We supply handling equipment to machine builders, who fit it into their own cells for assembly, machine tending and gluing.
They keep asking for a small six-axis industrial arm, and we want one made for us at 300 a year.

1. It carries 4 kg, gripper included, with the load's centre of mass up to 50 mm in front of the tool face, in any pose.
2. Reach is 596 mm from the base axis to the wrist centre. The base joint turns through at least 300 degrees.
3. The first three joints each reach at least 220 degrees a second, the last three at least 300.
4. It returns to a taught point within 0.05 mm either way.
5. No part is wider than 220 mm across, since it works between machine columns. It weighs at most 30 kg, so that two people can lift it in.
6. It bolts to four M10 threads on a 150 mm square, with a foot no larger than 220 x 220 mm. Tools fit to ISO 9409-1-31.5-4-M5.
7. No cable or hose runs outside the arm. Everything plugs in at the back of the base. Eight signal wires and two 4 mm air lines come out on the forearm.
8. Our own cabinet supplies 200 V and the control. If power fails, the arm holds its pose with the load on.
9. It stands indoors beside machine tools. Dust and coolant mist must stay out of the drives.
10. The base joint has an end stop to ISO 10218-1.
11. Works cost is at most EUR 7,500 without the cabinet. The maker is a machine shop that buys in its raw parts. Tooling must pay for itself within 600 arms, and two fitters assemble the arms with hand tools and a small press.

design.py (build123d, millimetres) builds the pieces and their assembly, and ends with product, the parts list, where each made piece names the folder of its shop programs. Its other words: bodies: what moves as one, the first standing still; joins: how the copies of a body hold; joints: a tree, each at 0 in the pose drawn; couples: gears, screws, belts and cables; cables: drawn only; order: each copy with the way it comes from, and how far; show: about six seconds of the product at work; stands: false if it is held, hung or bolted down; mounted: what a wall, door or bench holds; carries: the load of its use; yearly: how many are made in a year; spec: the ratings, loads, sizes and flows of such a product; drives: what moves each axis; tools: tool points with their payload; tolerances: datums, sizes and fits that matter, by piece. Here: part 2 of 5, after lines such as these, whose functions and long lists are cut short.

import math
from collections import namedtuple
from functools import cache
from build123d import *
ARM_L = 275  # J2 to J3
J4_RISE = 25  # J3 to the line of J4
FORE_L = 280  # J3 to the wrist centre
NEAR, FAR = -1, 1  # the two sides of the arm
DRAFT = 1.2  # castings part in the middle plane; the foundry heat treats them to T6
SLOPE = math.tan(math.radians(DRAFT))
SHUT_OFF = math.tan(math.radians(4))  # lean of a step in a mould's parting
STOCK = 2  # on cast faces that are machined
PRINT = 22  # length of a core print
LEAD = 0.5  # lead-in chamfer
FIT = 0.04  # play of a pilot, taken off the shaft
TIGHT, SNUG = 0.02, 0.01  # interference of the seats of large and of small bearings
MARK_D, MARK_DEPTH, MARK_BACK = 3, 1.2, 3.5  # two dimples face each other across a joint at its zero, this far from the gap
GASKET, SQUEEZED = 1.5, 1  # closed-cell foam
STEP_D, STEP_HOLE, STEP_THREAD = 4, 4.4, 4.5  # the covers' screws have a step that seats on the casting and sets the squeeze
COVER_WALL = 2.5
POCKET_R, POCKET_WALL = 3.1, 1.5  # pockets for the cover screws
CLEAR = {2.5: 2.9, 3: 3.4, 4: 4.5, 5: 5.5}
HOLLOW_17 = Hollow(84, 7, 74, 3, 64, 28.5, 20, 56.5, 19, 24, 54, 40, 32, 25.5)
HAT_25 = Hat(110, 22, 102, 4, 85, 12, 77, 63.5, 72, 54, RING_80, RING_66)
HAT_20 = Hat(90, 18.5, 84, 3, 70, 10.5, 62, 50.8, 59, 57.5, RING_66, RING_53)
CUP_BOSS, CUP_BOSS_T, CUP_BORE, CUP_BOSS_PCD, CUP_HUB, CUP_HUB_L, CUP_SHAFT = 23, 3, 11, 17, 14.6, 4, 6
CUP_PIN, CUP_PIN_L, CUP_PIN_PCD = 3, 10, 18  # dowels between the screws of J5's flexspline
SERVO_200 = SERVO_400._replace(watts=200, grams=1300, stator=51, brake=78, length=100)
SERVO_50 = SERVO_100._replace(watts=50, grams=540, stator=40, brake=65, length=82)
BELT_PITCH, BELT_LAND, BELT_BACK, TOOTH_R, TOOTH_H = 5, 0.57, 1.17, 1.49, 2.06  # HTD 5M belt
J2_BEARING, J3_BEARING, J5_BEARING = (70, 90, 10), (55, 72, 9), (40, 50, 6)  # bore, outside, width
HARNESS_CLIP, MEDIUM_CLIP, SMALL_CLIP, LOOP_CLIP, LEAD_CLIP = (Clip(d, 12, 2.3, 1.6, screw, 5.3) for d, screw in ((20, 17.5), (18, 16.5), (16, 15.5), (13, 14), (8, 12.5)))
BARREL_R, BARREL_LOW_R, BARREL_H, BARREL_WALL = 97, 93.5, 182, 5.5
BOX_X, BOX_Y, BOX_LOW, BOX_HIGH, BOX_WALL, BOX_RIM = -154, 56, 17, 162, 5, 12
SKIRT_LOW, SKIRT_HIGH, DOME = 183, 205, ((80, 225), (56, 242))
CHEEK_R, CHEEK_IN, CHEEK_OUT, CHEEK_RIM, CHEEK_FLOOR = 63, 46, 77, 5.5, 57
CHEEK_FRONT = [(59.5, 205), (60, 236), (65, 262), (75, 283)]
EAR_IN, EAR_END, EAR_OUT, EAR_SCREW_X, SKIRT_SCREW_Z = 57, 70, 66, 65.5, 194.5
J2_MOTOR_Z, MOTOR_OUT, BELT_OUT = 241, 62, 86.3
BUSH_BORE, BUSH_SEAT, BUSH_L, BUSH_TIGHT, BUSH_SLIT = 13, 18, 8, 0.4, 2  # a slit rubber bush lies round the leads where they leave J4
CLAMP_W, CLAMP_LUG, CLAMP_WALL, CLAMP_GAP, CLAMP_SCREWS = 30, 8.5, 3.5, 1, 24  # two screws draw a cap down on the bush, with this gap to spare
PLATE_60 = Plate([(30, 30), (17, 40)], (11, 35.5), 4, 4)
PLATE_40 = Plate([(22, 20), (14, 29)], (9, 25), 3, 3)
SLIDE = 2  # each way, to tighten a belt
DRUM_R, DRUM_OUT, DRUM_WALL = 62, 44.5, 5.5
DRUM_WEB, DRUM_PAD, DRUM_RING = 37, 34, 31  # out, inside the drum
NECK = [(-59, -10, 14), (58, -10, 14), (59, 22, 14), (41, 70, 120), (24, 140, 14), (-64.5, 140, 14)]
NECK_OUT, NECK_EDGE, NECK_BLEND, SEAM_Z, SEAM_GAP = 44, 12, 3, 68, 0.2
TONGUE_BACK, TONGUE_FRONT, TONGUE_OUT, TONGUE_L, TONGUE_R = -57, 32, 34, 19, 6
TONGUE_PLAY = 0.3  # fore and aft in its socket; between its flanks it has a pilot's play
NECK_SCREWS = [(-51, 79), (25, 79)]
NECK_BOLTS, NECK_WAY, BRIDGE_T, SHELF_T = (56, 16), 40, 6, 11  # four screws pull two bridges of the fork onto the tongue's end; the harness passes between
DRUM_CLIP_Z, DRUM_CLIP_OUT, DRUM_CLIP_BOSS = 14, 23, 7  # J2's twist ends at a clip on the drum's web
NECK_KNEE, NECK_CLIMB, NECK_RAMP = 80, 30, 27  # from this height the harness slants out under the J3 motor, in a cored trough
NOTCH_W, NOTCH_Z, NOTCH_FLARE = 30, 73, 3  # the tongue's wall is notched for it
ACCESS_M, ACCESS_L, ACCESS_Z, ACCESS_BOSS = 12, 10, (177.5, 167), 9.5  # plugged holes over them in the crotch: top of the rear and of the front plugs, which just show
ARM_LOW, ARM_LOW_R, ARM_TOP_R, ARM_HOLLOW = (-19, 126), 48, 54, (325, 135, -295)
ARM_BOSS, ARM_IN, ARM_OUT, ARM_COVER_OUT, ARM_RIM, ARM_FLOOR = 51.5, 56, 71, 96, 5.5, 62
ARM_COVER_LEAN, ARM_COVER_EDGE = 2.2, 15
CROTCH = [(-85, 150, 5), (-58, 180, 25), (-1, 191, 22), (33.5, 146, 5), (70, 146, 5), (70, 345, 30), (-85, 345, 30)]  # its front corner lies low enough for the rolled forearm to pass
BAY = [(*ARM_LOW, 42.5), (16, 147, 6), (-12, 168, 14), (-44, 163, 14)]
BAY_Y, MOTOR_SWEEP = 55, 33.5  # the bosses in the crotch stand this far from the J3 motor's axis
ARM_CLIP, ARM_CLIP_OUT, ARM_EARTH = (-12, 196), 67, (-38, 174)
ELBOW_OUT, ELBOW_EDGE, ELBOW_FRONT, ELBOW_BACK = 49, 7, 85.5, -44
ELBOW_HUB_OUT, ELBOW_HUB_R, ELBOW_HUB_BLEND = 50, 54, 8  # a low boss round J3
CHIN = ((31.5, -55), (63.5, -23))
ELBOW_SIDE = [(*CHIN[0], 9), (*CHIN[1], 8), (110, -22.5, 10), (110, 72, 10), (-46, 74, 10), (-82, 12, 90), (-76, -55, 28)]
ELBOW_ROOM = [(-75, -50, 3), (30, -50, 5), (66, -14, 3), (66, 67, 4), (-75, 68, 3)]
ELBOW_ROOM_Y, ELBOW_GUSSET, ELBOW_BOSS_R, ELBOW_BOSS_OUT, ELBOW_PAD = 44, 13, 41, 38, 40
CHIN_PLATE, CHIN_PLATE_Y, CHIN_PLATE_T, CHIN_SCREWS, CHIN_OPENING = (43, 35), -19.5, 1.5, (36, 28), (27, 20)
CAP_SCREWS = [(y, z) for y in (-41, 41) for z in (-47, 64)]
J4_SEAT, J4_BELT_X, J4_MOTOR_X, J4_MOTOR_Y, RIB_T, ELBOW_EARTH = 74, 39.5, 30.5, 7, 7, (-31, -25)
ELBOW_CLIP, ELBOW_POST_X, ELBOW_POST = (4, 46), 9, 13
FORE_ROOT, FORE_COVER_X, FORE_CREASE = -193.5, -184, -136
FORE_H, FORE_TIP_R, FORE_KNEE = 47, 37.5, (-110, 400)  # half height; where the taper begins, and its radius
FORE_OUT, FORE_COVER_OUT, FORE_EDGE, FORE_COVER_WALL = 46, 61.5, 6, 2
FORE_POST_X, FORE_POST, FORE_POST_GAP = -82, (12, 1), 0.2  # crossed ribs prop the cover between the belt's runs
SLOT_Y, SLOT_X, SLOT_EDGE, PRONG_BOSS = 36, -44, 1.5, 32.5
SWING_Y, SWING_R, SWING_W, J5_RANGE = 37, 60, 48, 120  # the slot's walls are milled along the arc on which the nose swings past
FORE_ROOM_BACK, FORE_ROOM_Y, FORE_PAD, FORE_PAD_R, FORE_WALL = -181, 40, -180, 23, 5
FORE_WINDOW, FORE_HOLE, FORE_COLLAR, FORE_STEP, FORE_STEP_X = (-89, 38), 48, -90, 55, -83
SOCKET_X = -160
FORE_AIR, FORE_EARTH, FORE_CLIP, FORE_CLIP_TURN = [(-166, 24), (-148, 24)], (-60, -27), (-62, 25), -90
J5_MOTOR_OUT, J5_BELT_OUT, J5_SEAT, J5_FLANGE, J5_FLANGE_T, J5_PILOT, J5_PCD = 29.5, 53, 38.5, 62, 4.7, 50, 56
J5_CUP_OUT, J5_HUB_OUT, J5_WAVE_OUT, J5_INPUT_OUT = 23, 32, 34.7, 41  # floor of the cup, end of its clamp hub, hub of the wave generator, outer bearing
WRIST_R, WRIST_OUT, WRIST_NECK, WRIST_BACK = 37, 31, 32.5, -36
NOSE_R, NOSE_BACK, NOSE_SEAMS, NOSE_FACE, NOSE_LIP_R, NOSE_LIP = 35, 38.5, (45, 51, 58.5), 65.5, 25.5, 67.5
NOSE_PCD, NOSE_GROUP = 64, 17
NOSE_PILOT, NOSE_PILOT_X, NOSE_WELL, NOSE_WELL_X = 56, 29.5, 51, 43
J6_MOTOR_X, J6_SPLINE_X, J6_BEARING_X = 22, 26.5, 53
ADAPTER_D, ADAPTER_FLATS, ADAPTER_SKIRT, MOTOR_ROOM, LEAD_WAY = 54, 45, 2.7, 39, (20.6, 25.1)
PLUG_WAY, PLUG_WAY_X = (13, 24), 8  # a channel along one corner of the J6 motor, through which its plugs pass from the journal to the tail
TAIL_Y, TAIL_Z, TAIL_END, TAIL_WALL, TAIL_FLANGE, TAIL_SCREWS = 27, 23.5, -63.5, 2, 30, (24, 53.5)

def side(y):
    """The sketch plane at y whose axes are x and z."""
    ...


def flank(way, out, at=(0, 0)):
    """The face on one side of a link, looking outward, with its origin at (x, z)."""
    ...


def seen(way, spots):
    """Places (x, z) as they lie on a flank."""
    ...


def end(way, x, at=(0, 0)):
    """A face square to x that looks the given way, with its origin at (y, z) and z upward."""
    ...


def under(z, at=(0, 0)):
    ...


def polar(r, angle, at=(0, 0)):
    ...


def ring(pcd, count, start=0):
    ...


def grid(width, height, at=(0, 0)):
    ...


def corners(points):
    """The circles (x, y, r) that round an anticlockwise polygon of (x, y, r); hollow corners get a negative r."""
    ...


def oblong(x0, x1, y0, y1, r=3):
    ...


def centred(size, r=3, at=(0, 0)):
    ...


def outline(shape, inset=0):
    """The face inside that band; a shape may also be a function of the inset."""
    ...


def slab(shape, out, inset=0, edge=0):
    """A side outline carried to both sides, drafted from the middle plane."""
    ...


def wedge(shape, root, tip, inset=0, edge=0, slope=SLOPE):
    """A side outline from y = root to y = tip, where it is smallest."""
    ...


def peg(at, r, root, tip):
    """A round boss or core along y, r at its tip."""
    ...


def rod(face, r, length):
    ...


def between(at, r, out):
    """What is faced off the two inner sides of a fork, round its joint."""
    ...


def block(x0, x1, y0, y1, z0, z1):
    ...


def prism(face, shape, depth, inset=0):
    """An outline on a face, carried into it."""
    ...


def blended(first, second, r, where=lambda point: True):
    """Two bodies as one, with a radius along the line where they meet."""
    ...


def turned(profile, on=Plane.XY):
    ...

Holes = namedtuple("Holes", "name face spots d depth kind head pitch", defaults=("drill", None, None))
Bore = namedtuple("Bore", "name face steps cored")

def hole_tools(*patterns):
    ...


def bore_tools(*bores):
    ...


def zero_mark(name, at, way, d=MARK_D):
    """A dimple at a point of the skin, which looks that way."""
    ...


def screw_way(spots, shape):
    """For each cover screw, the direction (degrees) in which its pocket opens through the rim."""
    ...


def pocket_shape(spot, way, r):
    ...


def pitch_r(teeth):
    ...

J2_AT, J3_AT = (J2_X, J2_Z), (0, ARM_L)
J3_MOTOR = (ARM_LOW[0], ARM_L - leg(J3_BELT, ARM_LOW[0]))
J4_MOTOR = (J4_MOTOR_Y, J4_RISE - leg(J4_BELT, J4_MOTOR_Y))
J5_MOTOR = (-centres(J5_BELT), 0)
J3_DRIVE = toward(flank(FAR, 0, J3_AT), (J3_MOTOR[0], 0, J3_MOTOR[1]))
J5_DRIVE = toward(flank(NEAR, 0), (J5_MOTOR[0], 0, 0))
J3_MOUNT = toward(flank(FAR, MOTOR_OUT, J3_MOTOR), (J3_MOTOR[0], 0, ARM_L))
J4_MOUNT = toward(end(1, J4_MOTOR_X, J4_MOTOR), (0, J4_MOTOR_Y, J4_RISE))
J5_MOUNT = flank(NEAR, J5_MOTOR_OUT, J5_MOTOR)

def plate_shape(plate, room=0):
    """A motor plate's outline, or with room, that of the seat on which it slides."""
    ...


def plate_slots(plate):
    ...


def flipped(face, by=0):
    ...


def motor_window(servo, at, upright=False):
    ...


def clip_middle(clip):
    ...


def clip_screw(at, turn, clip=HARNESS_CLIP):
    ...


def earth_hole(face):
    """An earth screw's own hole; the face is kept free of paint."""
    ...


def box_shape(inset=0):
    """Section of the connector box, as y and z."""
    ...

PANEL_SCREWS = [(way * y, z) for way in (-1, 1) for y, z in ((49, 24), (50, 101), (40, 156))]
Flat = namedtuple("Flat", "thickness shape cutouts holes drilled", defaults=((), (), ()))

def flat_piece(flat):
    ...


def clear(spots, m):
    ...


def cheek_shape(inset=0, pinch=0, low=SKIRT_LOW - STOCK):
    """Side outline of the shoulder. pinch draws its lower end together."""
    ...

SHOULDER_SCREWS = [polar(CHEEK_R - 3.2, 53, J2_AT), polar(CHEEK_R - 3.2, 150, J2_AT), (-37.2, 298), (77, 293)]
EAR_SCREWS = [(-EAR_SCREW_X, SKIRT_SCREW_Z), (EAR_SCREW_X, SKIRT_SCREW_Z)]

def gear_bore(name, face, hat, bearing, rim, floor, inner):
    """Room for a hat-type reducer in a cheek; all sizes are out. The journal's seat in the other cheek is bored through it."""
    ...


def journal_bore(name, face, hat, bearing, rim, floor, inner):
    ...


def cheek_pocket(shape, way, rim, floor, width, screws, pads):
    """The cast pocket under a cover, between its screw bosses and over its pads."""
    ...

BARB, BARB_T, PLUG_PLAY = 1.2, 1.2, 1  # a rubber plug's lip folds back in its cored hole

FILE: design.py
# ================================================================ moulded covers
# A cover is its outside less its room. screws are (spot, out of the head's seat); rim is out of the face that lies on the gasket.
Cover = namedtuple("Cover", "outside room shape rim screws")


def cover_pockets(cover):
    ways = screw_way([spot for spot, _ in cover.screws], cover.shape)
    return [wedge(pocket_shape(spot, way, POCKET_R), cover.rim + 30, seat) for (spot, seat), way in zip(cover.screws, ways)]


def cover_bosses(cover):
    ways = screw_way([spot for spot, _ in cover.screws], cover.shape)
    return [wedge(pocket_shape(spot, way, POCKET_R + POCKET_WALL), cover.rim + 31, cover.rim - 2) for (spot, _), way in zip(cover.screws, ways)]


def cover_holes(cover):
    return [rod(flank(FAR, seat - 8, spot), STEP_HOLE / 2, 8) for spot, seat in cover.screws]


def cover_room(cover):
    with BuildPart() as room:
        add(cover.room)
        add(cover_bosses(cover), mode=Mode.SUBTRACT)
    return room.part


def cover_piece(cover):
    with BuildPart() as shell:
        add(cover.outside)
        add(cover_room(cover), mode=Mode.SUBTRACT)
        add(cover_pockets(cover), mode=Mode.SUBTRACT)
        add(cover_holes(cover), mode=Mode.SUBTRACT)
    return shell.part


def shoulder_crown(wall):
    """Level by level: a round edge about J2 that runs out into the barrel at the skirt."""
    depth, levels = BARREL_R - CHEEK_OUT - wall, []
    for angle in range(0, 91, 15):
        across, up = polar(depth, angle)
        out, inset = CHEEK_OUT + up, wall + depth - across + SLOPE * up
        half = math.sqrt(max((BARREL_R - wall) ** 2 - out ** 2, 0)) + 0.5 + 10 * (angle / 90) ** 3
        levels.append(side(out) * cheek_shape(inset, CHEEK_FRONT[0][0] - inset - half, SKIRT_LOW + wall + SLOPE * up - inset))
    with BuildPart() as crown:
        loft(levels)
    return crown.part


SHOULDER_COVER_RIM, SHOULDER_COVER_SEAT, EAR_SEAT = CHEEK_OUT + SQUEEZED, CHEEK_OUT + 4, EAR_OUT + 2


@cache
def shoulder_cover():
    with BuildPart() as outside:
        add(shoulder_crown(0))
        split(bisect_by=side(SHOULDER_COVER_RIM), keep=Keep.BOTTOM)
        add(shoulder_ears())
    with BuildPart() as room:
        add(shoulder_crown(COVER_WALL))
        sill = room.faces().sort_by(Axis.Z)[0]
        fillet([e for e in sill.edges() if (e @ 0.5).Y > SHOULDER_COVER_RIM], COVER_WALL / 2)
    screws = [(spot, SHOULDER_COVER_SEAT) for spot in SHOULDER_SCREWS]
    return Cover(outside.part, room.part, cheek_shape, SHOULDER_COVER_RIM, screws)


def ear_steps():
    """Where the cover reaches in past its rim."""
    return [wedge(oblong(*sorted((way * EAR_IN, way * 140)), SKIRT_LOW - 40, SKIRT_HIGH - 1), SHOULDER_COVER_RIM, EAR_OUT, slope=SHUT_OFF) for way in (-1, 1)]


def shoulder_ears():
    """Two ears carry the cover's lower end on round the skirt."""
    with BuildPart() as ears:
        add(ear_steps())
        add(rod(Plane.XY.offset(SKIRT_LOW - 5), BARREL_R + 0.8, 40), mode=Mode.INTERSECT)
        add(wedge(oblong(-EAR_END, EAR_END, SKIRT_LOW, SKIRT_HIGH + 9, 2), EAR_OUT - 1, CHEEK_OUT + 5), mode=Mode.INTERSECT)
    return ears.part


def ear_rooms():
    """The ears are cored out above and below their screws."""
    bands = ((SKIRT_LOW + 2.5, SKIRT_SCREW_Z - 5.3), (SKIRT_SCREW_Z + 5.3, SKIRT_HIGH - 3))
    with BuildPart() as rooms:
        add([wedge(oblong(*sorted((way * (EAR_IN + 2), way * (EAR_END - 2))), low, high, 0.8), EAR_OUT, CHEEK_OUT) for way in (-1, 1) for low, high in bands])
        add(rod(Plane.XY.offset(SKIRT_LOW - 5), BARREL_R - 1.5, 40), mode=Mode.INTERSECT)
    return rooms.solids()


def ear_pockets():
    return [wedge(pocket_shape(spot, 0 if spot[0] > 0 else 180, POCKET_R), CHEEK_OUT + 9, EAR_SEAT) for spot in EAR_SCREWS]


def ear_holes():
    return [rod(flank(FAR, EAR_OUT, spot), CLEAR[3] / 2, EAR_SEAT - EAR_OUT) for spot in EAR_SCREWS]


@cache
def make_far_shoulder_cover():
    with BuildPart() as cover:
        add(cover_piece(shoulder_cover()))
        add([*ear_pockets(), *ear_rooms()], mode=Mode.SUBTRACT)
        add(ear_holes(), mode=Mode.SUBTRACT)
    return cover.part


def make_near_shoulder_cover():
    return mirror(make_far_shoulder_cover(), Plane.XZ)


def gasket_face(shape, width, screws, ear=4.3):
    """The band passes inside every screw; a screw near the edge lies in a notch."""
    edge = outline(shape).outer_wire()
    notches = [pocket_shape(spot, way, STEP_HOLE / 2) for spot, way in zip(screws, screw_way(screws, shape)) if edge.distance_to(Vertex(*spot, 0)) < ear]
    with BuildSketch() as opening:
        add(outline(shape, width))
        with Locations(*screws):
            Circle(ear, mode=Mode.SUBTRACT)
    with BuildSketch() as gasket:
        add(outline(shape, 0.2))
        add(opening.sketch, mode=Mode.SUBTRACT)
        with Locations(*screws):
            Circle(STEP_HOLE / 2 - 0.1, mode=Mode.SUBTRACT)
        for notch in notches:
            add(outline(notch), mode=Mode.SUBTRACT)
    return gasket.sketch


def gasket_piece(shape, width, screws):
    with BuildPart() as gasket:
        extrude(gasket_face(shape, width, screws), GASKET, dir=(0, 0, 1))
    return gasket.part


@cache
def make_shoulder_gasket():
    return gasket_piece(lambda inset: cheek_shape(inset, 3.7, SKIRT_LOW), 4.5, SHOULDER_SCREWS)


def make_panel_gasket():
    return gasket_piece(lambda inset: outline(box_shape(inset)), BOX_RIM - 1, PANEL_SCREWS)


# ================================================================ upper arm: the hub on J2 and the fork on it
ARM_SIDE = [(*ARM_LOW, ARM_LOW_R), ARM_HOLLOW, (*J3_AT, ARM_TOP_R)]
ARM_SCREWS = [*(polar(ARM_TOP_R - 3.4, angle, J3_AT) for angle in (-18, 76, 170)), (-56.7, 205), *(polar(ARM_LOW_R - 3.4, angle, ARM_LOW) for angle in (180, 270, 0)), (31.5, 192)]
TONGUE_SOCKET = oblong(TONGUE_BACK, TONGUE_FRONT, -TONGUE_OUT, TONGUE_OUT, TONGUE_R)
TONGUE = centred((TONGUE_FRONT - TONGUE_BACK - TONGUE_PLAY, 2 * TONGUE_OUT - FIT), TONGUE_R + TONGUE_PLAY, ((TONGUE_BACK + TONGUE_FRONT) / 2, 0))
J2_OUTPUT = HAT_25.seat - HAT_25.proud
J2_PILOT = Bore("J2 output pilot", flank(NEAR, DRUM_OUT), [(HAT_25.out, DRUM_OUT - J2_OUTPUT, LEAD)], 0)
J2_OUTPUT_HOLES = Holes("J2 output", flank(NEAR, J2_OUTPUT), ring(HAT_25.out_pcd, 12), CLEAR[4], J2_OUTPUT - DRUM_PAD + 3)
J2_BEARING_BORE = Bore("J2 bearing seat", flank(FAR, DRUM_OUT), [(J2_BEARING[1] - TIGHT, J2_BEARING[2] + 0.5, LEAD), (J2_BEARING[1] - 4, DRUM_OUT - DRUM_RING + 1, 0)], J2_BEARING[1] - 7)
TONGUE_HOLES = {way: Holes("fork", flank(way, TONGUE_OUT), seen(way, NECK_SCREWS), 5, 13, "tap") for way in (NEAR, FAR)}
DRUM_CLIP = (ARM_LOW[0], DRUM_CLIP_Z)
DRUM_CLIP_HOLE = Holes("harness clip", flank(FAR, -DRUM_CLIP_OUT, clip_screw(DRUM_CLIP, 0, MEDIUM_CLIP)), [(0, 0)], 5, 8, "tap")
DRUM_MARK = zero_mark("J2", (DRUM_R, DRUM_OUT - MARK_BACK, 0), (1, 0, 0))
TONGUE_END, NECK_MIDDLE, DRUM_RUN = SEAM_Z + TONGUE_L, ARM_LOW[0], clip_middle(MEDIUM_CLIP) - DRUM_CLIP_OUT
NECK_BOLT_SPOTS = grid(*NECK_BOLTS, (NECK_MIDDLE, 0))
SHELF_HOLES = Holes("neck bolts", Plane.XY.offset(TONGUE_END), NECK_BOLT_SPOTS, 5, SHELF_T + 2, "tap")


def beside_neck_way(low, high):
    """What stands in front of and behind the harness's way through the neck."""
    return [block(NECK_MIDDLE + way * NECK_WAY / 2, NECK_MIDDLE + way * 60, -TONGUE_OUT, TONGUE_OUT, low, high) for way in (-1, 1)]


@cache
def neck():
    return slab(corners(NECK), NECK_OUT, edge=NECK_EDGE)


@cache
def hub_outside():
    with BuildPart() as body:
        add(neck())
        add(slab(oblong(-90, 90, -40, SEAM_Z + 1.5), NECK_OUT + 1), mode=Mode.INTERSECT)
        add([peg((0, 0), DRUM_R - SLOPE * STOCK, 0, way * (DRUM_OUT + STOCK)) for way in (NEAR, FAR)])
        add(slab(oblong(TONGUE_BACK - 1.5, TONGUE_FRONT + 1.5, SEAM_Z - 9, SEAM_Z + TONGUE_L + 1.5, 1), TONGUE_OUT + STOCK))
    return body.part


@cache
def hub_hollow():
    notch, wall = oblong(NECK_MIDDLE - NOTCH_W / 2, NECK_MIDDLE + NOTCH_W / 2, NOTCH_Z, TONGUE_END + PRINT - 5, NOTCH_W / 2 - 1), TONGUE_OUT - 6
    with BuildPart() as core:
        add([peg((0, 0), DRUM_R - DRUM_WALL - SLOPE * (out - DRUM_RING), 0, way * out) for way, out in ((NEAR, DRUM_WEB), (FAR, DRUM_RING))])
        add(slab(corners([(-52, 5, 5), (48, 5, 5), (48, 30, 5), (36, 61, 5), (-55, 61, 5)]), DRUM_RING - 2, edge=3))
        add(slab(oblong(NECK_MIDDLE - NECK_WAY / 2 + 1, TONGUE_FRONT - 12, 40, SEAM_Z + TONGUE_L + PRINT, 5), wall, edge=4))
        add(wedge(notch, 5 - wall, -TONGUE_OUT - 2 * STOCK))
        loft([side(-wall - step) * outline(notch, step - NOTCH_FLARE) for step in (-0.5, NOTCH_FLARE)], ruled=True)
        add(beside_neck_way(TONGUE_END - SHELF_T, TONGUE_END + 2 * PRINT), mode=Mode.SUBTRACT)
        add(peg((0, 0), J2_BEARING_BORE.cored / 2 - 0.7, DRUM_RING - 5, DRUM_OUT + PRINT))
        middle = HAT_25.out_pcd / 2
        add(turned([(middle - 8, DRUM_WEB + 1), (middle - 5, DRUM_PAD - STOCK), (middle + 4.5, DRUM_PAD - STOCK), (middle + 7.5, DRUM_WEB + 1)], flank(NEAR, 0)), mode=Mode.SUBTRACT)
        add(peg(clip_screw(DRUM_CLIP, 0, MEDIUM_CLIP), DRUM_CLIP_BOSS, -DRUM_WEB - 1, STOCK - DRUM_CLIP_OUT), mode=Mode.SUBTRACT)
    return core.part


def make_arm_hub():
    with BuildPart() as hub:
        add(hub_outside())
        add(hub_hollow(), mode=Mode.SUBTRACT)
        add(block(-90, 90, -DRUM_OUT, DRUM_OUT, -90, SEAM_Z + TONGUE_L), mode=Mode.INTERSECT)
        with BuildSketch(Plane.XY.offset(SEAM_Z)):
            Rectangle(200, 200)
            add(outline(TONGUE), mode=Mode.SUBTRACT)
        extrude(amount=TONGUE_L, mode=Mode.SUBTRACT)
        with BuildSketch(flank(FAR, -DRUM_PAD)):
            Circle(J2_BEARING_BORE.steps[1][0] / 2 - 0.3)
            Circle(HAT_25.out_pcd / 2 - 9, mode=Mode.SUBTRACT)
        extrude(amount=2 * STOCK, mode=Mode.SUBTRACT)
        add(rod(DRUM_CLIP_HOLE.face, DRUM_CLIP_BOSS + 1, 2 * STOCK), mode=Mode.SUBTRACT)
        add(bore_tools(J2_PILOT, J2_BEARING_BORE), mode=Mode.SUBTRACT)
        add(hole_tools(J2_OUTPUT_HOLES, SHELF_HOLES, DRUM_CLIP_HOLE, DRUM_MARK, *TONGUE_HOLES.values()), mode=Mode.SUBTRACT)
    return hub.part


J3_BORE = gear_bore("J3 reducer seat", flank(FAR, ARM_OUT, J3_AT), HAT_20, J3_BEARING, ARM_OUT, ARM_FLOOR, ARM_BOSS)
J3_JOURNAL_BORE = journal_bore("J3 journal seat", flank(NEAR, ARM_OUT, J3_AT), HAT_20, J3_BEARING, ARM_OUT, ARM_FLOOR, ARM_BOSS)
J3_RING_HOLES = Holes("J3 reducer", J3_DRIVE.offset(HAT_20.seat), ring(HAT_20.pcd, 12, 15), 3, 7.5, "tap")
J3_JOURNAL_HOLES = Holes("J3 journal", flank(NEAR, HAT_20.seat, J3_AT), ring(HAT_20.pcd - 2, 6), 3, 7.5, "tap")
J3_MOTOR_HOLES = Holes("J3 motor plate", J3_MOUNT, plate_slots(PLATE_60), 4, 9.5, "tap")
ARM_COVER_HOLES = {way: Holes("cover", flank(way, ARM_OUT), seen(way, ARM_SCREWS), 3, 7.5, "tap") for way in (NEAR, FAR)}
NECK_HOLES = {way: Holes("hub", flank(way, NECK_OUT), seen(way, NECK_SCREWS), CLEAR[5], NECK_OUT - TONGUE_OUT + 3, head=(10, 5)) for way in (NEAR, FAR)}
ARM_CLIP_HOLE = Holes("harness clip", flank(NEAR, ARM_CLIP_OUT), seen(NEAR, [clip_screw(ARM_CLIP, 0, SMALL_CLIP)]), 5, 7.8, "tap")
ARM_EARTH_HOLE = earth_hole(flank(NEAR, ARM_FLOOR, ARM_EARTH))
FORK_MARK = zero_mark("J3", (0, ARM_IN + 2, ARM_L + ARM_TOP_R), (0, 0, 1))
FORK_FACE, BRIDGE_TOP = SEAM_Z + SEAM_GAP, TONGUE_END + BRIDGE_T  # the tongue's end bears, and the seam is filled with sealant
BRIDGE_HOLES = Holes("neck bolts", under(TONGUE_END), NECK_BOLT_SPOTS, CLEAR[5], BRIDGE_T + 3)
BRIDGE_SEAT = centred((NECK_BOLTS[0] + 11, NECK_BOLTS[1] + NECK_WAY - 2), NECK_WAY / 2 - 1, (NECK_MIDDLE, 0))  # spot face for their heads
ACCESS_RISE = 20
ACCESS_HOLES = [Holes("way to the neck bolts", Plane.XY.offset(z + ACCESS_RISE), [spot for spot in NECK_BOLT_SPOTS if way * (spot[0] - NECK_MIDDLE) > 0], ACCESS_M, ACCESS_RISE + ACCESS_L + 4, "tap")
                for way, z in zip((-1, 1), ACCESS_Z)]


@cache
def fork_outside():
    pads = {FAR: wedge(centred((96, 76), 14, J3_MOTOR), ARM_FLOOR - 1, MOTOR_OUT + STOCK),
            NEAR: peg(clip_screw(ARM_CLIP, 0, SMALL_CLIP), 6.5, 1 - ARM_FLOOR, -ARM_CLIP_OUT - STOCK)}
    with BuildPart() as stem:
        add(neck())
        add(slab(oblong(-90, 90, SEAM_Z - 1.5, 200), NECK_OUT + 1), mode=Mode.INTERSECT)
    with BuildPart() as body:
        add(blended(stem.part, slab(ARM_SIDE, ARM_OUT + STOCK, SLOPE * STOCK), NECK_BLEND))
        for way in (NEAR, FAR):
            add(cheek_pocket(ARM_SIDE, way, ARM_OUT, ARM_FLOOR, ARM_RIM, ARM_SCREWS, [pads[way]]), mode=Mode.SUBTRACT)
    return body.part


@cache
def fork_hollow():
    reach = ARM_OUT + PRINT / 2
    with BuildPart() as core:
        add(slab(corners(CROTCH), ARM_IN, edge=3))
        add([peg(J3_AT, ARM_TOP_R - 2, way * (ARM_IN + 1), way * (ARM_BOSS - STOCK)) for way in (NEAR, FAR)], mode=Mode.SUBTRACT)
        add([peg(J3_AT, bore.cored / 2 - 0.6, way * 45, way * reach) for way, bore in ((FAR, J3_BORE), (NEAR, J3_JOURNAL_BORE))])
    with BuildPart() as bay:
        add(slab(BAY, BAY_Y, edge=3))
        back, front = TONGUE_BACK + 2.5, TONGUE_FRONT - 2.5
        add(slab(corners([(back, SEAM_Z - PRINT, 7), (front, SEAM_Z - PRINT, 7), (front, 98, 7), (19, 135, 7), (back, 135, 7)]), TONGUE_OUT - STOCK, edge=5))
        add(wedge(motor_window(SERVO_200, J3_MOTOR, True), BAY_Y - 9, reach))
        add(wedge(corners([(-50, 88, 26), (12, 88, 26), (12, 163, 14), (-50, 163, 14)]), 9 - BAY_Y, -reach))
        add(beside_neck_way(TONGUE_END - STOCK, BRIDGE_TOP + STOCK), mode=Mode.SUBTRACT)
        add([prism(Plane.XY.offset(z + ACCESS_RISE), [(*spot, ACCESS_BOSS) for spot in holes.spots], ACCESS_RISE + ACCESS_L) for holes, z in zip(ACCESS_HOLES, ACCESS_Z)], mode=Mode.SUBTRACT)
        add(rod(flank(FAR, -TONGUE_OUT, (J3_MOTOR[0], J3_MOTOR[1] + SLIDE)), MOTOR_SWEEP, 2 * TONGUE_OUT))
        add(rod(Plane((NECK_MIDDLE, DRUM_RUN, NECK_KNEE), z_dir=(0, *polar(1, 180 - NECK_CLIMB))), NECK_RAMP / 2, NECK_OUT))
    return Compound([core.part, bay.part])


def make_arm_fork():
    with BuildPart() as fork:
        add(fork_outside())
        add(fork_hollow().solids(), mode=Mode.SUBTRACT)
        add(block(-90, 90, -ARM_OUT, ARM_OUT, FORK_FACE, 400), mode=Mode.INTERSECT)
        add([prism(Plane.XY.offset(TONGUE_END), TONGUE_SOCKET, TONGUE_L), prism(Plane.XY.offset(BRIDGE_TOP + 2 * STOCK), BRIDGE_SEAT, 2 * STOCK)], mode=Mode.SUBTRACT)
        loft([Plane.XY.offset(FORK_FACE + z) * outline(TONGUE_SOCKET, z - 1) for z in (0, 1)], ruled=True, mode=Mode.SUBTRACT)
        add(prism(J3_MOUNT.offset(20), plate_shape(PLATE_60, 0.5), 20), mode=Mode.SUBTRACT)
        add(rod(flank(NEAR, ARM_CLIP_OUT, clip_screw(ARM_CLIP, 0, SMALL_CLIP)), 8, 2 * STOCK), mode=Mode.SUBTRACT)
        add(between(J3_AT, ARM_TOP_R, ARM_BOSS), mode=Mode.SUBTRACT)
        add(bore_tools(J3_BORE, J3_JOURNAL_BORE), mode=Mode.SUBTRACT)
        add(hole_tools(J3_RING_HOLES, J3_JOURNAL_HOLES, J3_MOTOR_HOLES, ARM_CLIP_HOLE, ARM_EARTH_HOLE, *ARM_COVER_HOLES.values(), *NECK_HOLES.values()), mode=Mode.SUBTRACT)
        add(hole_tools(BRIDGE_HOLES, FORK_MARK, *ACCESS_HOLES), mode=Mode.SUBTRACT)
    return fork.part


ARM_COVER_RIM, ARM_COVER_SEAT = ARM_OUT + SQUEEZED, ARM_OUT + 4


def arm_crown(wall):
    with BuildPart() as crown:
        loft([side(ARM_COVER_RIM) * outline(ARM_SIDE, wall), side(ARM_COVER_OUT - wall) * outline(ARM_SIDE, wall + ARM_COVER_LEAN)], ruled=True)
        fillet(crown.faces().sort_by(Axis.Y)[-1].edges(), ARM_COVER_EDGE - wall)
    return crown.part


@cache
def arm_cover():
    return Cover(arm_crown(0), arm_crown(COVER_WALL), ARM_SIDE, ARM_COVER_RIM, [(spot, ARM_COVER_SEAT) for spot in ARM_SCREWS])


@cache
def make_far_arm_cover():
    return cover_piece(arm_cover())


def make_near_arm_cover():
    return mirror(make_far_arm_cover(), Plane.XZ)


@cache
def make_arm_gasket():
    return gasket_piece(ARM_SIDE, 4.5, ARM_SCREWS)


# ================================================================ elbow
J3_OUTPUT = HAT_20.seat - HAT_20.proud
J3_PILOT = Bore("J3 output pilot", flank(FAR, ELBOW_HUB_OUT), [(HAT_20.out, ELBOW_HUB_OUT - J3_OUTPUT, LEAD)], 0)
J3_OUTPUT_HOLES = Holes("J3 output", flank(FAR, J3_OUTPUT), ring(HAT_20.out_pcd, 12), CLEAR[3], J3_OUTPUT - ELBOW_PAD + 3)
J3_BEARING_BORE = Bore("J3 bearing seat", flank(NEAR, ELBOW_HUB_OUT), [(J3_BEARING[1] - TIGHT, J3_BEARING[2] + 0.5, LEAD), (J3_BEARING[1] - 2.5, ELBOW_HUB_OUT - ELBOW_BOSS_OUT + 2, 0)], J3_BEARING[1] - 6)
J4_BORE = Bore("J4 reducer seat", end(1, ELBOW_FRONT, (0, J4_RISE)), [(HOLLOW_17.od + 1, ELBOW_FRONT - J4_SEAT, LEAD), (HOLLOW_17.body, ELBOW_FRONT - 64, 1)], HOLLOW_17.body - 2 * STOCK)
J4_FLANGE_HOLES = Holes("J4 reducer", end(1, J4_SEAT, (0, J4_RISE)), ring(HOLLOW_17.pcd, 12, 15), 3, 9.1, "tap")
J4_MOTOR_HOLES = Holes("J4 motor plate", flipped(J4_MOUNT, PLATE_40.thick), plate_slots(PLATE_40), 3, RIB_T + 1.1, "tap")
RIB_BACK = J4_MOTOR_X + PLATE_40.thick - STOCK
ELBOW_EARTH_HOLE = earth_hole(end(-1, RIB_BACK, ELBOW_EARTH))._replace(depth=STOCK + RIB_T + 1.5)
CAP_HOLES = Holes("cap", end(-1, ELBOW_BACK), CAP_SCREWS, 3, 7, "tap")

CHIN_FACE = Plane(((CHIN[0][0] + CHIN[1][0]) / 2, CHIN_PLATE_Y, (CHIN[0][1] + CHIN[1][1]) / 2), x_dir=(0, 1, 0), z_dir=(1, 0, -1)).offset(-0.3)
CHIN_HOLES = Holes("chin plate", CHIN_FACE, grid(*CHIN_SCREWS), 2.5, 5.5, "tap")
CHIN_SEAT = centred([size + 1 for size in CHIN_PLATE], 4)
ELBOW_CLIP_SCREW = clip_screw(ELBOW_CLIP, 90, LOOP_CLIP)
ELBOW_CLIP_HOLE = Holes("loop clip", end(-1, ELBOW_POST_X, ELBOW_CLIP_SCREW), [(0, 0)], 5, 8, "tap")
ELBOW_MARKS = [zero_mark("J3", (0, ELBOW_HUB_OUT - 0.5, ARM_TOP_R + MARK_BACK), (0, 1, 0)), zero_mark("J4", (ELBOW_FRONT - MARK_BACK, ELBOW_OUT, J4_RISE), (0, 1, 0))]


@cache
def elbow_skin():
    return slab(corners(ELBOW_SIDE), ELBOW_OUT, edge=ELBOW_EDGE)


@cache
def elbow_outside():
    rise = ELBOW_HUB_OUT - ELBOW_OUT
    half = [(ELBOW_HUB_R + 2 * ELBOW_HUB_BLEND, ELBOW_OUT - rise), (ELBOW_HUB_R, ELBOW_HUB_OUT), (0, ELBOW_HUB_OUT)]
    with BuildPart() as stock:
        add([peg((0, 0), ELBOW_HUB_R - LEAD, 0, way * (ELBOW_HUB_OUT + STOCK)) for way in (NEAR, FAR)])
        add(slab(corners(ELBOW_SIDE), ELBOW_HUB_OUT + 2 * STOCK, ELBOW_EDGE - 1), mode=Mode.INTERSECT)
    with BuildPart() as body:
        add(turned([*((r, -out) for r, out in half[::-1]), *half], flank(FAR, 0)))
        add(slab(corners(ELBOW_SIDE), ELBOW_HUB_OUT + 0.2, 0.3, ELBOW_EDGE), mode=Mode.INTERSECT)
        add([elbow_skin(), stock.part])
        add(slab(oblong(ELBOW_BACK - 1.5, ELBOW_FRONT + 1.5, -90, 90), ELBOW_HUB_OUT + STOCK + 1), mode=Mode.INTERSECT)
    return body.part


def elbow_section(inset=0):
    """The room's section as y and z, with a gusset in each corner for the cap's screws."""
    y, low, high, g = ELBOW_ROOM_Y - inset, ELBOW_ROOM[0][1] - 1.5 + inset, ELBOW_ROOM[3][1] + 1.5 - inset, ELBOW_GUSSET + 1.5
    right = [(y - g, low, 3), (y, low + g, 3), (y, high - g - 2, 3), (y - g - 2, high, 3)]
    return corners(right + [(-a, b, r) for a, b, r in right[::-1]])


@cache
def elbow_hollow():
    y, z = J4_MOTOR
    window = [(y - 20, z - 22, 4), (y + 20, z - 22, 4), (y + 20, 30, 4), (y - 35, 30, 4), (y - 20, z + 5, 12)]  # it leans with the belt
    with BuildPart() as rib:
        add(block(RIB_BACK, RIB_BACK + STOCK + RIB_T, -50, 50, -60, z + 14))
        add(prism(end(1, RIB_BACK + 20), corners(window), 40), mode=Mode.SUBTRACT)
    with BuildPart() as core:
        add(slab(corners(ELBOW_ROOM), ELBOW_ROOM_Y + 1))
        add(prism(end(-1, -90), elbow_section(), 170), mode=Mode.INTERSECT)
        add([peg((0, 0), ELBOW_BOSS_R, way * ELBOW_OUT, way * out) for way, out in ((FAR, ELBOW_BOSS_OUT), (NEAR, ELBOW_BOSS_OUT - 0.5))], mode=Mode.SUBTRACT)
        add([rib.part, prism(end(-1, ELBOW_POST_X), centred((ELBOW_POST, 2 * ELBOW_POST), 4, (-ELBOW_CLIP_SCREW[0], ELBOW_CLIP_SCREW[1] + ELBOW_POST / 2)), ELBOW_POST)], mode=Mode.SUBTRACT)
        add(peg((0, 0), J3_BEARING_BORE.cored / 2 - 0.7, -30, -ELBOW_OUT - PRINT))
        small, large = J4_BORE.cored / 2, HOLLOW_17.od / 2 - 1.5
        add(turned([(0, 55), (small, 55), (small, J4_SEAT + STOCK), (large, J4_SEAT + STOCK, 2), (large, ELBOW_FRONT + PRINT), (0, ELBOW_FRONT + PRINT + 4)], end(1, 0, (0, J4_RISE))))
    return core.part


def make_elbow():
    with BuildPart() as elbow:
        add(elbow_outside())
        add(elbow_hollow(), mode=Mode.SUBTRACT)
        add(block(ELBOW_BACK, ELBOW_FRONT, -ELBOW_HUB_OUT, ELBOW_HUB_OUT, -90, 90), mode=Mode.INTERSECT)
        add(rod(flank(NEAR, -ELBOW_PAD), J3_BEARING_BORE.steps[1][0] / 2 - 0.3, 2 * ELBOW_PAD), mode=Mode.SUBTRACT)
        add(prism(J4_MOUNT.offset(PLATE_40.thick), plate_shape(PLATE_40, 0.5), 2 * STOCK), mode=Mode.SUBTRACT)
        add([prism(CHIN_FACE.offset(3), CHIN_SEAT, 3), prism(CHIN_FACE, centred(CHIN_OPENING, 5), 6)], mode=Mode.SUBTRACT)
        add(bore_tools(J3_PILOT, J3_BEARING_BORE, J4_BORE), mode=Mode.SUBTRACT)
        add(hole_tools(J3_OUTPUT_HOLES, J4_FLANGE_HOLES, J4_MOTOR_HOLES, ELBOW_EARTH_HOLE, ELBOW_CLIP_HOLE, CAP_HOLES, CHIN_HOLES, *ELBOW_MARKS), mode=Mode.SUBTRACT)
    return elbow.part


CHIN_COVER = Flat(CHIN_PLATE_T, centred(CHIN_PLATE, 3.5), holes=clear(grid(*CHIN_SCREWS), 2.5))


def make_chin_plate():
    return flat_piece(CHIN_COVER)


CAP_RIM, CAP_SEAT = ELBOW_BACK - SQUEEZED, ELBOW_BACK - 2.5
CAP_SIDE = [(x, z + SLOPE * (CAP_RIM - x) if z == CHIN[0][1] else z, r) for x, z, r in ELBOW_SIDE]


def cap_crown(wall):
    """The elbow's own back, with draft on its flanks and underside."""
    half, lean = ELBOW_OUT - wall, SLOPE * 40
    with BuildPart() as crown:
        with BuildSketch():
            Polygon((CAP_RIM + 10, half + lean / 4), (CAP_RIM - 40, half - lean), (CAP_RIM - 40, lean - half), (CAP_RIM + 10, -half - lean / 4), align=None)
        extrude(amount=90, both=True)
        add(slab(corners(CAP_SIDE), ELBOW_OUT + 1, wall + SLOPE), mode=Mode.INTERSECT)
        fillet([e for e in crown.edges() if abs(e.center().Y) > 40 and e.bounding_box().size.Y < 5 and e.center().X < CAP_RIM + 9.9], ELBOW_EDGE - wall)
        split(bisect_by=Plane.YZ.offset(CAP_RIM), keep=Keep.BOTTOM)
    return crown.part


def cap_posts(r, x0, x1):
    """Corner pockets or their walls, each open toward its corner."""
    posts = []
    for y, z in CAP_SCREWS:
        shape = pocket_shape((y, z), math.degrees(math.atan2(math.copysign(1, z), math.copysign(1, y))), r)
        posts.append(Solid.make_loft([(Plane.YZ.offset(x) * outline(shape, -SLOPE * (x0 - x))).outer_wire() for x in (x0, x1)], ruled=True))
    return posts


def cap_room():
    with BuildPart() as room:
        add(cap_crown(COVER_WALL))
        add(cap_posts(POCKET_R + POCKET_WALL, CAP_RIM + 1, CAP_RIM - 41), mode=Mode.SUBTRACT)
    return room.part


def cap_holes():
    return [rod(end(1, CAP_SEAT, spot), STEP_HOLE / 2, CAP_RIM - CAP_SEAT) for spot in CAP_SCREWS]


def make_elbow_cap():
    with BuildPart() as cap:
        add(cap_crown(0))
        add(cap_room(), mode=Mode.SUBTRACT)
        add(cap_posts(POCKET_R, CAP_SEAT, CAP_RIM - 40), mode=Mode.SUBTRACT)
        add(cap_holes(), mode=Mode.SUBTRACT)
    return cap.part


def make_cap_gasket():
    return gasket_piece(oblong(-ELBOW_OUT, ELBOW_OUT, CHIN[0][1], 72, ELBOW_EDGE + 1), 5, CAP_SCREWS)


# ================================================================ forearm
FORE_SIDE = [(0, 0, FORE_TIP_R), (FORE_KNEE[0], FORE_H - FORE_KNEE[1], FORE_KNEE[1]), (-230, FORE_H - 10, 10), (-230, 10 - FORE_H, 10), (FORE_KNEE[0], FORE_KNEE[1] - FORE_H, FORE_KNEE[1])]
FORE_SCREWS = [(FORE_TIP_R - 3.1, 0), *((x, way * z) for way in (-1, 1) for x, z in ((-13, 35.7), (-78, 42.3)))]
FORE_ROOT_SCREWS = [(-179.5, way * 42.8) for way in (-1, 1)]
J4_OUTPUT_X = J4_SEAT + HOLLOW_17.face - FORE_L
J4_PILOT = Bore("J4 output pilot", end(-1, FORE_ROOT), [(HOLLOW_17.body + 2, J4_OUTPUT_X - 2 - FORE_ROOT, LEAD), (HOLLOW_17.out, J4_OUTPUT_X - FORE_ROOT, LEAD), (HOLLOW_17.shaft + 3, FORE_PAD + 3 - FORE_ROOT, 0)], HOLLOW_17.shaft - 1)
J4_OUTPUT_HOLES = Holes("J4 output", end(-1, J4_OUTPUT_X), ring(HOLLOW_17.out_pcd, 12, 15), CLEAR[3], FORE_PAD - J4_OUTPUT_X + 3)
J5_BORES = {way: Bore("J5 seat", flank(way, FORE_OUT), [(J5_FLANGE + 0.6, FORE_OUT - J5_SEAT, 0), (J5_PILOT, FORE_OUT - PRONG_BOSS + STOCK + 1, LEAD)], J5_PILOT - 2 * STOCK) for way in (NEAR, FAR)}
J5_FLANGE_HOLES = {way: Holes("J5 flange", flank(way, J5_SEAT), ring(J5_PCD, 8, 22.5), 2.5, 7, "tap") for way in (NEAR, FAR)}
J5_MOTOR_HOLES = Holes("J5 motor plate", J5_MOUNT, plate_slots(PLATE_40), 3, 7.5, "tap")
FORE_COVER_HOLES = {way: Holes("cover", flank(way, FORE_OUT), FORE_SCREWS + FORE_ROOT_SCREWS, 3, 6.8, "tap") for way in (NEAR, FAR)}
FORE_EARTH_HOLE = earth_hole(flank(FAR, FORE_OUT, FORE_EARTH))
FORE_CLIP_HOLE = Holes("lead clip", flank(FAR, FORE_OUT, clip_screw(FORE_CLIP, FORE_CLIP_TURN, LEAD_CLIP)), [(0, 0)], 5, 8, "tap")
FORE_TOP = Plane.XY.offset(FORE_H + 2)
SOCKET_HOLE = Holes("user socket", FORE_TOP, [(SOCKET_X, 0)], 16, 11, "tap", (24, 2), 1.5)
FORE_AIR_HOLES = Holes("air unions", FORE_TOP, FORE_AIR, 10, 10, "tap", (16, 2), 1)
FORE_MARKS = [zero_mark("J4", (FORE_ROOT + MARK_BACK, ELBOW_OUT + 0.9, 0), (0, 1, 0)), zero_mark("J5", (0, SWING_Y + 2.5, FORE_TIP_R), (0, 0, 1))]


@cache
def forearm_skin(wall=0):
    """The whole forearm with its covers, which widen from the root to a crease."""
    half, taper = FORE_COVER_OUT - wall, (FORE_COVER_OUT - ELBOW_OUT) / (FORE_CREASE - FORE_ROOT)
    root = half - taper * (FORE_CREASE + 250)
    with BuildPart() as skin:
        with BuildSketch():
            Polygon((-250, -root), (FORE_CREASE, -half), (60, -half), (60, half), (FORE_CREASE, half), (-250, root), align=None)
        extrude(amount=60, both=True)
        add(slab(FORE_SIDE, FORE_COVER_OUT + 1, wall + SLOPE * (FORE_COVER_OUT + 1 - FORE_OUT)), mode=Mode.INTERSECT)
        rims = [e for e in skin.edges() if min(abs((e @ t).Y) for t in (0, 0.5, 1)) > 30 and math.hypot(e.center().X - FORE_CREASE, e.center().Z) > 5]
        fillet(rims, FORE_EDGE - wall)
    return skin.part


@cache
def forearm_outside():
    with BuildPart() as body:
        add(forearm_skin())
        add(slab(oblong(FORE_ROOT - 1.5, 60, -60, 60), FORE_COVER_OUT + 2), mode=Mode.INTERSECT)
        add([wedge(oblong(FORE_COVER_X + 1.5, 70, -70, 70), way * 70, way * (FORE_OUT + STOCK)) for way in (NEAR, FAR)], mode=Mode.SUBTRACT)
    return body.part


def fork_slot(grown=0):
    with BuildPart() as slot:
        with BuildSketch():
            with Locations((SLOT_X, 0)):
                Circle(SLOT_Y + grown)
                Rectangle(120, 2 * (SLOT_Y + grown), align=(Align.MIN, Align.CENTER))
        extrude(amount=80, both=True)
    return slot.part


@cache
def forearm_hollow():
    reach, high = FORE_OUT + PRINT, FORE_H - FORE_WALL
    with BuildPart() as slot:
        add(fork_slot())
        add(slab(oblong(-100, FORE_TIP_R + PRINT, -FORE_H - PRINT / 2, FORE_H + PRINT / 2, 12), SLOT_Y + 1), mode=Mode.INTERSECT)
        add([peg((0, 0), WRIST_R - 0.3, way * (SLOT_Y + 1), way * (PRONG_BOSS - STOCK)) for way in (NEAR, FAR)], mode=Mode.SUBTRACT)
    with BuildPart() as core:
        add(slab(corners([(FORE_ROOM_BACK, -high, 5), (-100, -high, 60), (-68, 2.5 - high, 5), (-68, high - 2.5, 5), (-100, high, 60), (FORE_ROOM_BACK, high, 5)]), FORE_ROOM_Y, edge=3))
        add([fork_slot(FORE_WALL), rod(end(1, FORE_COLLAR), FORE_STEP / 2 + FORE_WALL - 1, 40)], mode=Mode.SUBTRACT)
        add(block(J5_MOTOR[0] - 28, -60, 6 - J5_MOTOR_OUT, -J5_MOTOR_OUT - STOCK, -50, 50), mode=Mode.SUBTRACT)
        add(wedge(motor_window(SERVO_50, J5_MOTOR), -20, -35))
        add([wedge(oblong(FORE_ROOM_BACK + 0.7, FORE_WINDOW[0], -FORE_WINDOW[1], FORE_WINDOW[1], 8), way * (J5_MOTOR_OUT + 4), way * reach) for way in (NEAR, FAR)])
        add(turned([(0, FORE_ROOM_BACK - 3), (FORE_PAD_R + 2 * STOCK, FORE_ROOM_BACK - 3), (FORE_PAD_R - STOCK, FORE_PAD + STOCK), (0, FORE_PAD + STOCK)], end(1, 0)), mode=Mode.SUBTRACT)
        add([rod(end(1, FORE_ROOT - PRINT), J4_PILOT.cored / 2, 2 * PRINT), rod(end(1, FORE_COLLAR - 3), FORE_HOLE / 2, 30), rod(end(1, FORE_STEP_X), FORE_STEP / 2, 30), slot.part])
        add([peg((0, 0), J5_BORES[way].cored / 2 - 0.7, way * 28, way * reach) for way in (NEAR, FAR)])
    return core.part


def nose_way():
    with BuildPart() as way:
        with BuildSketch(Plane.XZ):
            SlotArc(Edge.make_circle(SWING_R, start_angle=-J5_RANGE, end_angle=J5_RANGE), SWING_W)
        extrude(amount=SWING_Y, both=True)
    return way.part


def make_forearm():
    with BuildPart() as forearm:
        add(forearm_outside())
        add(forearm_hollow(), mode=Mode.SUBTRACT)
        split(bisect_by=Plane.YZ.offset(FORE_ROOT))
        add([block(FORE_COVER_X - SQUEEZED, 60, way * FORE_OUT, way * 70, -60, 60) for way in (NEAR, FAR)], mode=Mode.SUBTRACT)
        add(rod(end(1, FORE_PAD), FORE_PAD_R + LEAD, 2 * STOCK), mode=Mode.SUBTRACT)
        add(prism(J5_MOUNT.offset(20), plate_shape(PLATE_40, 0.5), 20), mode=Mode.SUBTRACT)
        add(between((0, 0), FORE_TIP_R, PRONG_BOSS), mode=Mode.SUBTRACT)
        add(nose_way(), mode=Mode.SUBTRACT)
        slot = fork_slot().shell()
        fillet([e for e in forearm.edges() if (e @ 0.5).X < SLOT_X and abs((e @ 0.5).Z) > FORE_H - FORE_WALL and slot.distance_to(e @ 0.5) < 0.001], SLOT_EDGE)
        add(bore_tools(J4_PILOT, *J5_BORES.values()), mode=Mode.SUBTRACT)
        add(hole_tools(J4_OUTPUT_HOLES, J5_MOTOR_HOLES, SOCKET_HOLE, FORE_AIR_HOLES, FORE_EARTH_HOLE, FORE_CLIP_HOLE, *FORE_MARKS, *J5_FLANGE_HOLES.values(), *FORE_COVER_HOLES.values()), mode=Mode.SUBTRACT)
    return forearm.part


FORE_COVER_RIM, FORE_COVER_SEAT, FORE_ROOT_SEAT = FORE_OUT + SQUEEZED, FORE_OUT + 4, FORE_OUT + 2.5


def forearm_crown(wall):
    with BuildPart() as crown:
        add(forearm_skin(wall))
        add(wedge(oblong(FORE_COVER_X + wall + 0.3, 70, -70, 70), FORE_COVER_RIM, FORE_COVER_OUT + 2), mode=Mode.INTERSECT)
    return crown.part


@cache
def forearm_cover():
    screws = [(spot, FORE_COVER_SEAT) for spot in FORE_SCREWS] + [(spot, FORE_ROOT_SEAT) for spot in FORE_ROOT_SCREWS]
    post = [wedge(centred(size, 0.4, (FORE_POST_X, 0)), FORE_COVER_OUT - 1, FORE_OUT + FORE_POST_GAP) for size in (FORE_POST, FORE_POST[::-1])]
    with BuildPart() as room:
        add(forearm_crown(FORE_COVER_WALL))
        root = room.faces().sort_by(Axis.X)[0]
        fillet(root.edges().sort_by(Axis.Y)[-1], FORE_COVER_WALL / 2)
        add(post, mode=Mode.SUBTRACT)
        ceiling = room.faces().sort_by_distance((FORE_POST_X + FORE_POST[0] / 2, FORE_COVER_OUT, FORE_POST[0] / 2))[0]
        fillet(ceiling.inner_wires()[0].edges(), FORE_COVER_WALL / 4)
    return Cover(forearm_crown(0) + post, room.part, FORE_SIDE, FORE_COVER_RIM, screws)


@cache
def make_forearm_cover():
    return cover_piece(forearm_cover())


@cache
def make_forearm_gasket():
    heel = [(FORE_COVER_X + 4, way * (FORE_H - 4.6), 4) for way in (1, -1)]
    return gasket_piece([*FORE_SIDE[:2], *heel, FORE_SIDE[4]], 3, FORE_SCREWS + FORE_ROOT_SCREWS)


FORE_PLUG_R, FORE_PLUG_L, FORE_PLUG_RIM = FORE_HOLE / 2 - PLUG_PLAY, 6, 2.5
FORE_PLUG = [(0, -6), (2.8, -6, 0.8), (3, -FORE_PLUG_RIM), (FORE_STEP / 2 - PLUG_PLAY - 0.1, -FORE_PLUG_RIM, 0.8), (FORE_STEP / 2 - PLUG_PLAY, 0), (FORE_PLUG_R, 0), (FORE_PLUG_R, FORE_PLUG_L - BARB_T),
             (FORE_HOLE / 2 + BARB - 0.2, FORE_PLUG_L - BARB_T), (FORE_HOLE / 2 + BARB, FORE_PLUG_L), (FORE_PLUG_R - 3, FORE_PLUG_L), (FORE_PLUG_R - 3.5, 0), (0, 0)]  # its rim lies on a step; it has a pip to pull it by
BUSH = [(BUSH_BORE / 2, 0, 1), ((BUSH_SEAT + BUSH_TIGHT) / 2, 0), ((BUSH_SEAT + BUSH_TIGHT) / 2, BUSH_L), (BUSH_BORE / 2, BUSH_L, 1)]


def make_forearm_plug():
    return turned(FORE_PLUG)


def make_cable_bush():
    with BuildPart() as bush:
        add(turned(BUSH))
        Box(BUSH_SEAT, BUSH_SLIT, 4 * BUSH_L, align=(Align.MAX, Align.CENTER, Align.CENTER), mode=Mode.SUBTRACT)
    return bush.part


def clamp_shape(inset=0):
    with BuildSketch() as cap:
        Circle(BUSH_SEAT / 2 + CLAMP_WALL - inset)
        RectangleRounded(2 * CLAMP_LUG, CLAMP_W, 1)
        Circle(BUSH_SEAT / 2, mode=Mode.SUBTRACT)
        split(bisect_by=Plane.YZ.offset(CLAMP_GAP))
    return cap.face()


CLAMP_SPOTS = [(way * CLAMP_SCREWS / 2, BUSH_L / 2) for way in (-1, 1)]
CABLE_CLAMP = Flat(BUSH_L, clamp_shape, drilled=[Holes("clamp screws", end(1, CLAMP_LUG), CLAMP_SPOTS, CLEAR[3], CLAMP_LUG)])


def make_cable_clamp():
    return flat_piece(CABLE_CLAMP)


# ================================================================ wrist
NOSE_LONG = [polar(NOSE_PCD / 2, 45 + 90 * k + step) for k in range(4) for step in (-NOSE_GROUP, 0, NOSE_GROUP)]
NOSE_SHORT = ring(NOSE_PCD, 4)
J5_BEARING_OUT = WRIST_OUT - J5_BEARING[2]
CUP_ROOM = 37
J5_SEAT_STEPS = [(J5_BEARING[1] - TIGHT, J5_BEARING[2], LEAD), (J5_BEARING[1] - 3, J5_BEARING[2] + 0.5, 0)]
WRIST_BORES = {NEAR: Bore("J5 bearing and cup", flank(NEAR, WRIST_OUT), [*J5_SEAT_STEPS, (CUP_ROOM, WRIST_OUT - J5_CUP_OUT, 0), (CUP_BORE, WRIST_OUT - J5_CUP_OUT + 1.3, 0)], 0),
               FAR: Bore("J5 bearing and lead way", flank(FAR, WRIST_OUT), [*J5_SEAT_STEPS, (CUP_ROOM, WRIST_OUT - 17, 0)], 0)}
NOSE_BORE = Bore("J6 cartridge seat", end(1, NOSE_SEAMS[0]), [(NOSE_PILOT, NOSE_SEAMS[0] - J6_SPLINE_X + 0.2, LEAD)], NOSE_PILOT - 2 * STOCK)
NOSE_HOLES = Holes("nose", end(1, NOSE_SEAMS[0]), NOSE_LONG, 2.5, 5.3, "tap")
TAIL_HOLES = Holes("tail cap", end(-1, WRIST_BACK), grid(*TAIL_SCREWS), 2.5, 7, "tap")
J5_CUP_HOLES = Holes("J5 flexspline", flank(FAR, -MOTOR_ROOM / 2), ring(CUP_BOSS_PCD, 6), CLEAR[3], 5, head=(6.8, 0))
CUP_PINS = ring(CUP_PIN_PCD, 3, 30)
# Clamp hub, flexspline and wrist body are screwed together dry, and the dowel holes are reamed through all three. The set is marked, parted and washed, and stays together.
J5_PIN_HOLES = Holes("J5 dowels", J5_DRIVE.offset(J5_CUP_OUT), CUP_PINS, CUP_PIN, 4.5, "ream")
J5_PIN_OUT = MOTOR_ROOM / 2 + 0.3  # the dowels' inner ends
WRIST_MARK = zero_mark("J5", (0, WRIST_OUT - MARK_BACK, WRIST_R), (0, 0, 1))
MOTOR_WAY = centred((MOTOR_ROOM, MOTOR_ROOM), 5.2)
LEAD_SLOT = oblong(10, LEAD_WAY[1], -LEAD_WAY[0] / 2, LEAD_WAY[0] / 2, 3.2)
PLUG_SLOT = oblong(LEAD_WAY[1] - PLUG_WAY[0], LEAD_WAY[1], 0, PLUG_WAY[1], 5.2)


def adapter_shape(grown):
    """A round with two flats, its corners rounded."""
    big, flat, r = ADAPTER_D / 2 + grown, ADAPTER_FLATS / 2 + grown, 4.5
    y, z = flat - r, math.sqrt((big - r) ** 2 - (flat - r) ** 2) + 0.02
    return [(y, z, r), (0, 0, big), (-y, z, r), (-y, -z, r), (0, 0, big), (y, -z, r)]


@cache
def wrist_outside():
    with BuildPart() as body:
        add(turned([(0, 10), (WRIST_NECK - 3, 10), (WRIST_NECK - 0.5, NOSE_BACK - 6), (NOSE_R + 1.5, NOSE_BACK), (NOSE_R + 1.5, NOSE_SEAMS[0] + 1.5), (0, NOSE_SEAMS[0] + 4)], end(1, 0)))
        add([peg((0, 0), WRIST_R - SLOPE * STOCK, 0, way * (WRIST_OUT + STOCK)) for way in (NEAR, FAR)])
        add(slab(oblong(WRIST_BACK - 1.7, -12, -TAIL_FLANGE, TAIL_FLANGE, 1), TAIL_Y + 1))
    return body.part


@cache
def wrist_hollow():
    r = NOSE_BORE.cored / 2
    with BuildPart() as core:
        add(slab(oblong(WRIST_BACK - PRINT, 35, 2.5 - MOTOR_ROOM / 2, MOTOR_ROOM / 2 - 2.5, 5), MOTOR_ROOM / 2 - STOCK, edge=4))
        add(turned([(0, J6_SPLINE_X + STOCK), (r, J6_SPLINE_X + STOCK, 2), (r, NOSE_SEAMS[0] + PRINT), (0, NOSE_SEAMS[0] + PRINT + 3)], end(1, 0)))
    return core.part


def make_wrist_body():
    with BuildPart() as wrist:
        add(wrist_outside())
        add(wrist_hollow(), mode=Mode.SUBTRACT)
        add(block(WRIST_BACK, NOSE_SEAMS[0], -50, 50, -50, 50), mode=Mode.INTERSECT)
        add([block(-50, NOSE_BACK, way * WRIST_OUT, way * 50, -50, 50) for way in (NEAR, FAR)], mode=Mode.SUBTRACT)
        add(turned([(NOSE_R, NOSE_BACK - 2.5), (NOSE_R + 4, NOSE_BACK - 2.5), (NOSE_R + 4, 60), (NOSE_R, 60)], end(1, 0)), mode=Mode.SUBTRACT)
        add([prism(end(1, 40), MOTOR_WAY, 90), prism(end(1, 40), LEAD_SLOT, 90), prism(end(1, PLUG_WAY_X), PLUG_SLOT, 60), prism(end(1, 40), adapter_shape(0.6), 40.5 - J6_MOTOR_X)], mode=Mode.SUBTRACT)
        add(bore_tools(NOSE_BORE, *WRIST_BORES.values()), mode=Mode.SUBTRACT)
        add(hole_tools(NOSE_HOLES, TAIL_HOLES, J5_CUP_HOLES, J5_PIN_HOLES, WRIST_MARK), mode=Mode.SUBTRACT)
    return wrist.part


TAIL_DEPTH = WRIST_BACK - TAIL_END


def tail_crown(wall):
    shape = centred((2 * TAIL_Y, 2 * TAIL_Z), 7)
    with BuildPart() as crown:
        loft([Plane.XY.offset(z) * outline(shape, wall + SLOPE * z) for z in (0, TAIL_DEPTH - wall)], ruled=True)
        fillet(crown.faces().sort_by(Axis.Z)[-1].edges(), 3.5 - wall)
    return crown.part


def tail_outside():
    with BuildPart() as body:
        add(blended(tail_crown(0), block(-2 * TAIL_Y, 2 * TAIL_Y, -2 * TAIL_Z, 2 * TAIL_Z, 0, TAIL_WALL), TAIL_WALL / 2, lambda point: point.Z > 0))
        with BuildSketch():
            RectangleRounded(2 * TAIL_Y + 1, 2 * TAIL_FLANGE, 6)
        extrude(amount=TAIL_DEPTH, taper=DRAFT, mode=Mode.INTERSECT)
    return body.part


def tail_holes():
    return [rod(Plane((x, y, 0)), CLEAR[2.5] / 2, TAIL_WALL) for x, y in grid(*TAIL_SCREWS)]


def make_tail_cap():
    with BuildPart() as cap:
        add(tail_outside())
        add([tail_crown(TAIL_WALL), *tail_holes()], mode=Mode.SUBTRACT)
    return cap.part


# ================================================================ turned pieces of the drives
# Each lies along z. Where it belongs to J2, J3 or J5, z is out; in the nose, z is the distance from the wrist centre.
Round = namedtuple("Round", "profile holes teeth channels", defaults=((), None, ()))  # teeth: count, lower and upper end
Channel = namedtuple("Channel", "inner outer low high")  # a groove all round, by its radii and levels


def tip_r(teeth):
    return round(pitch_r(teeth) - BELT_LAND, 2)
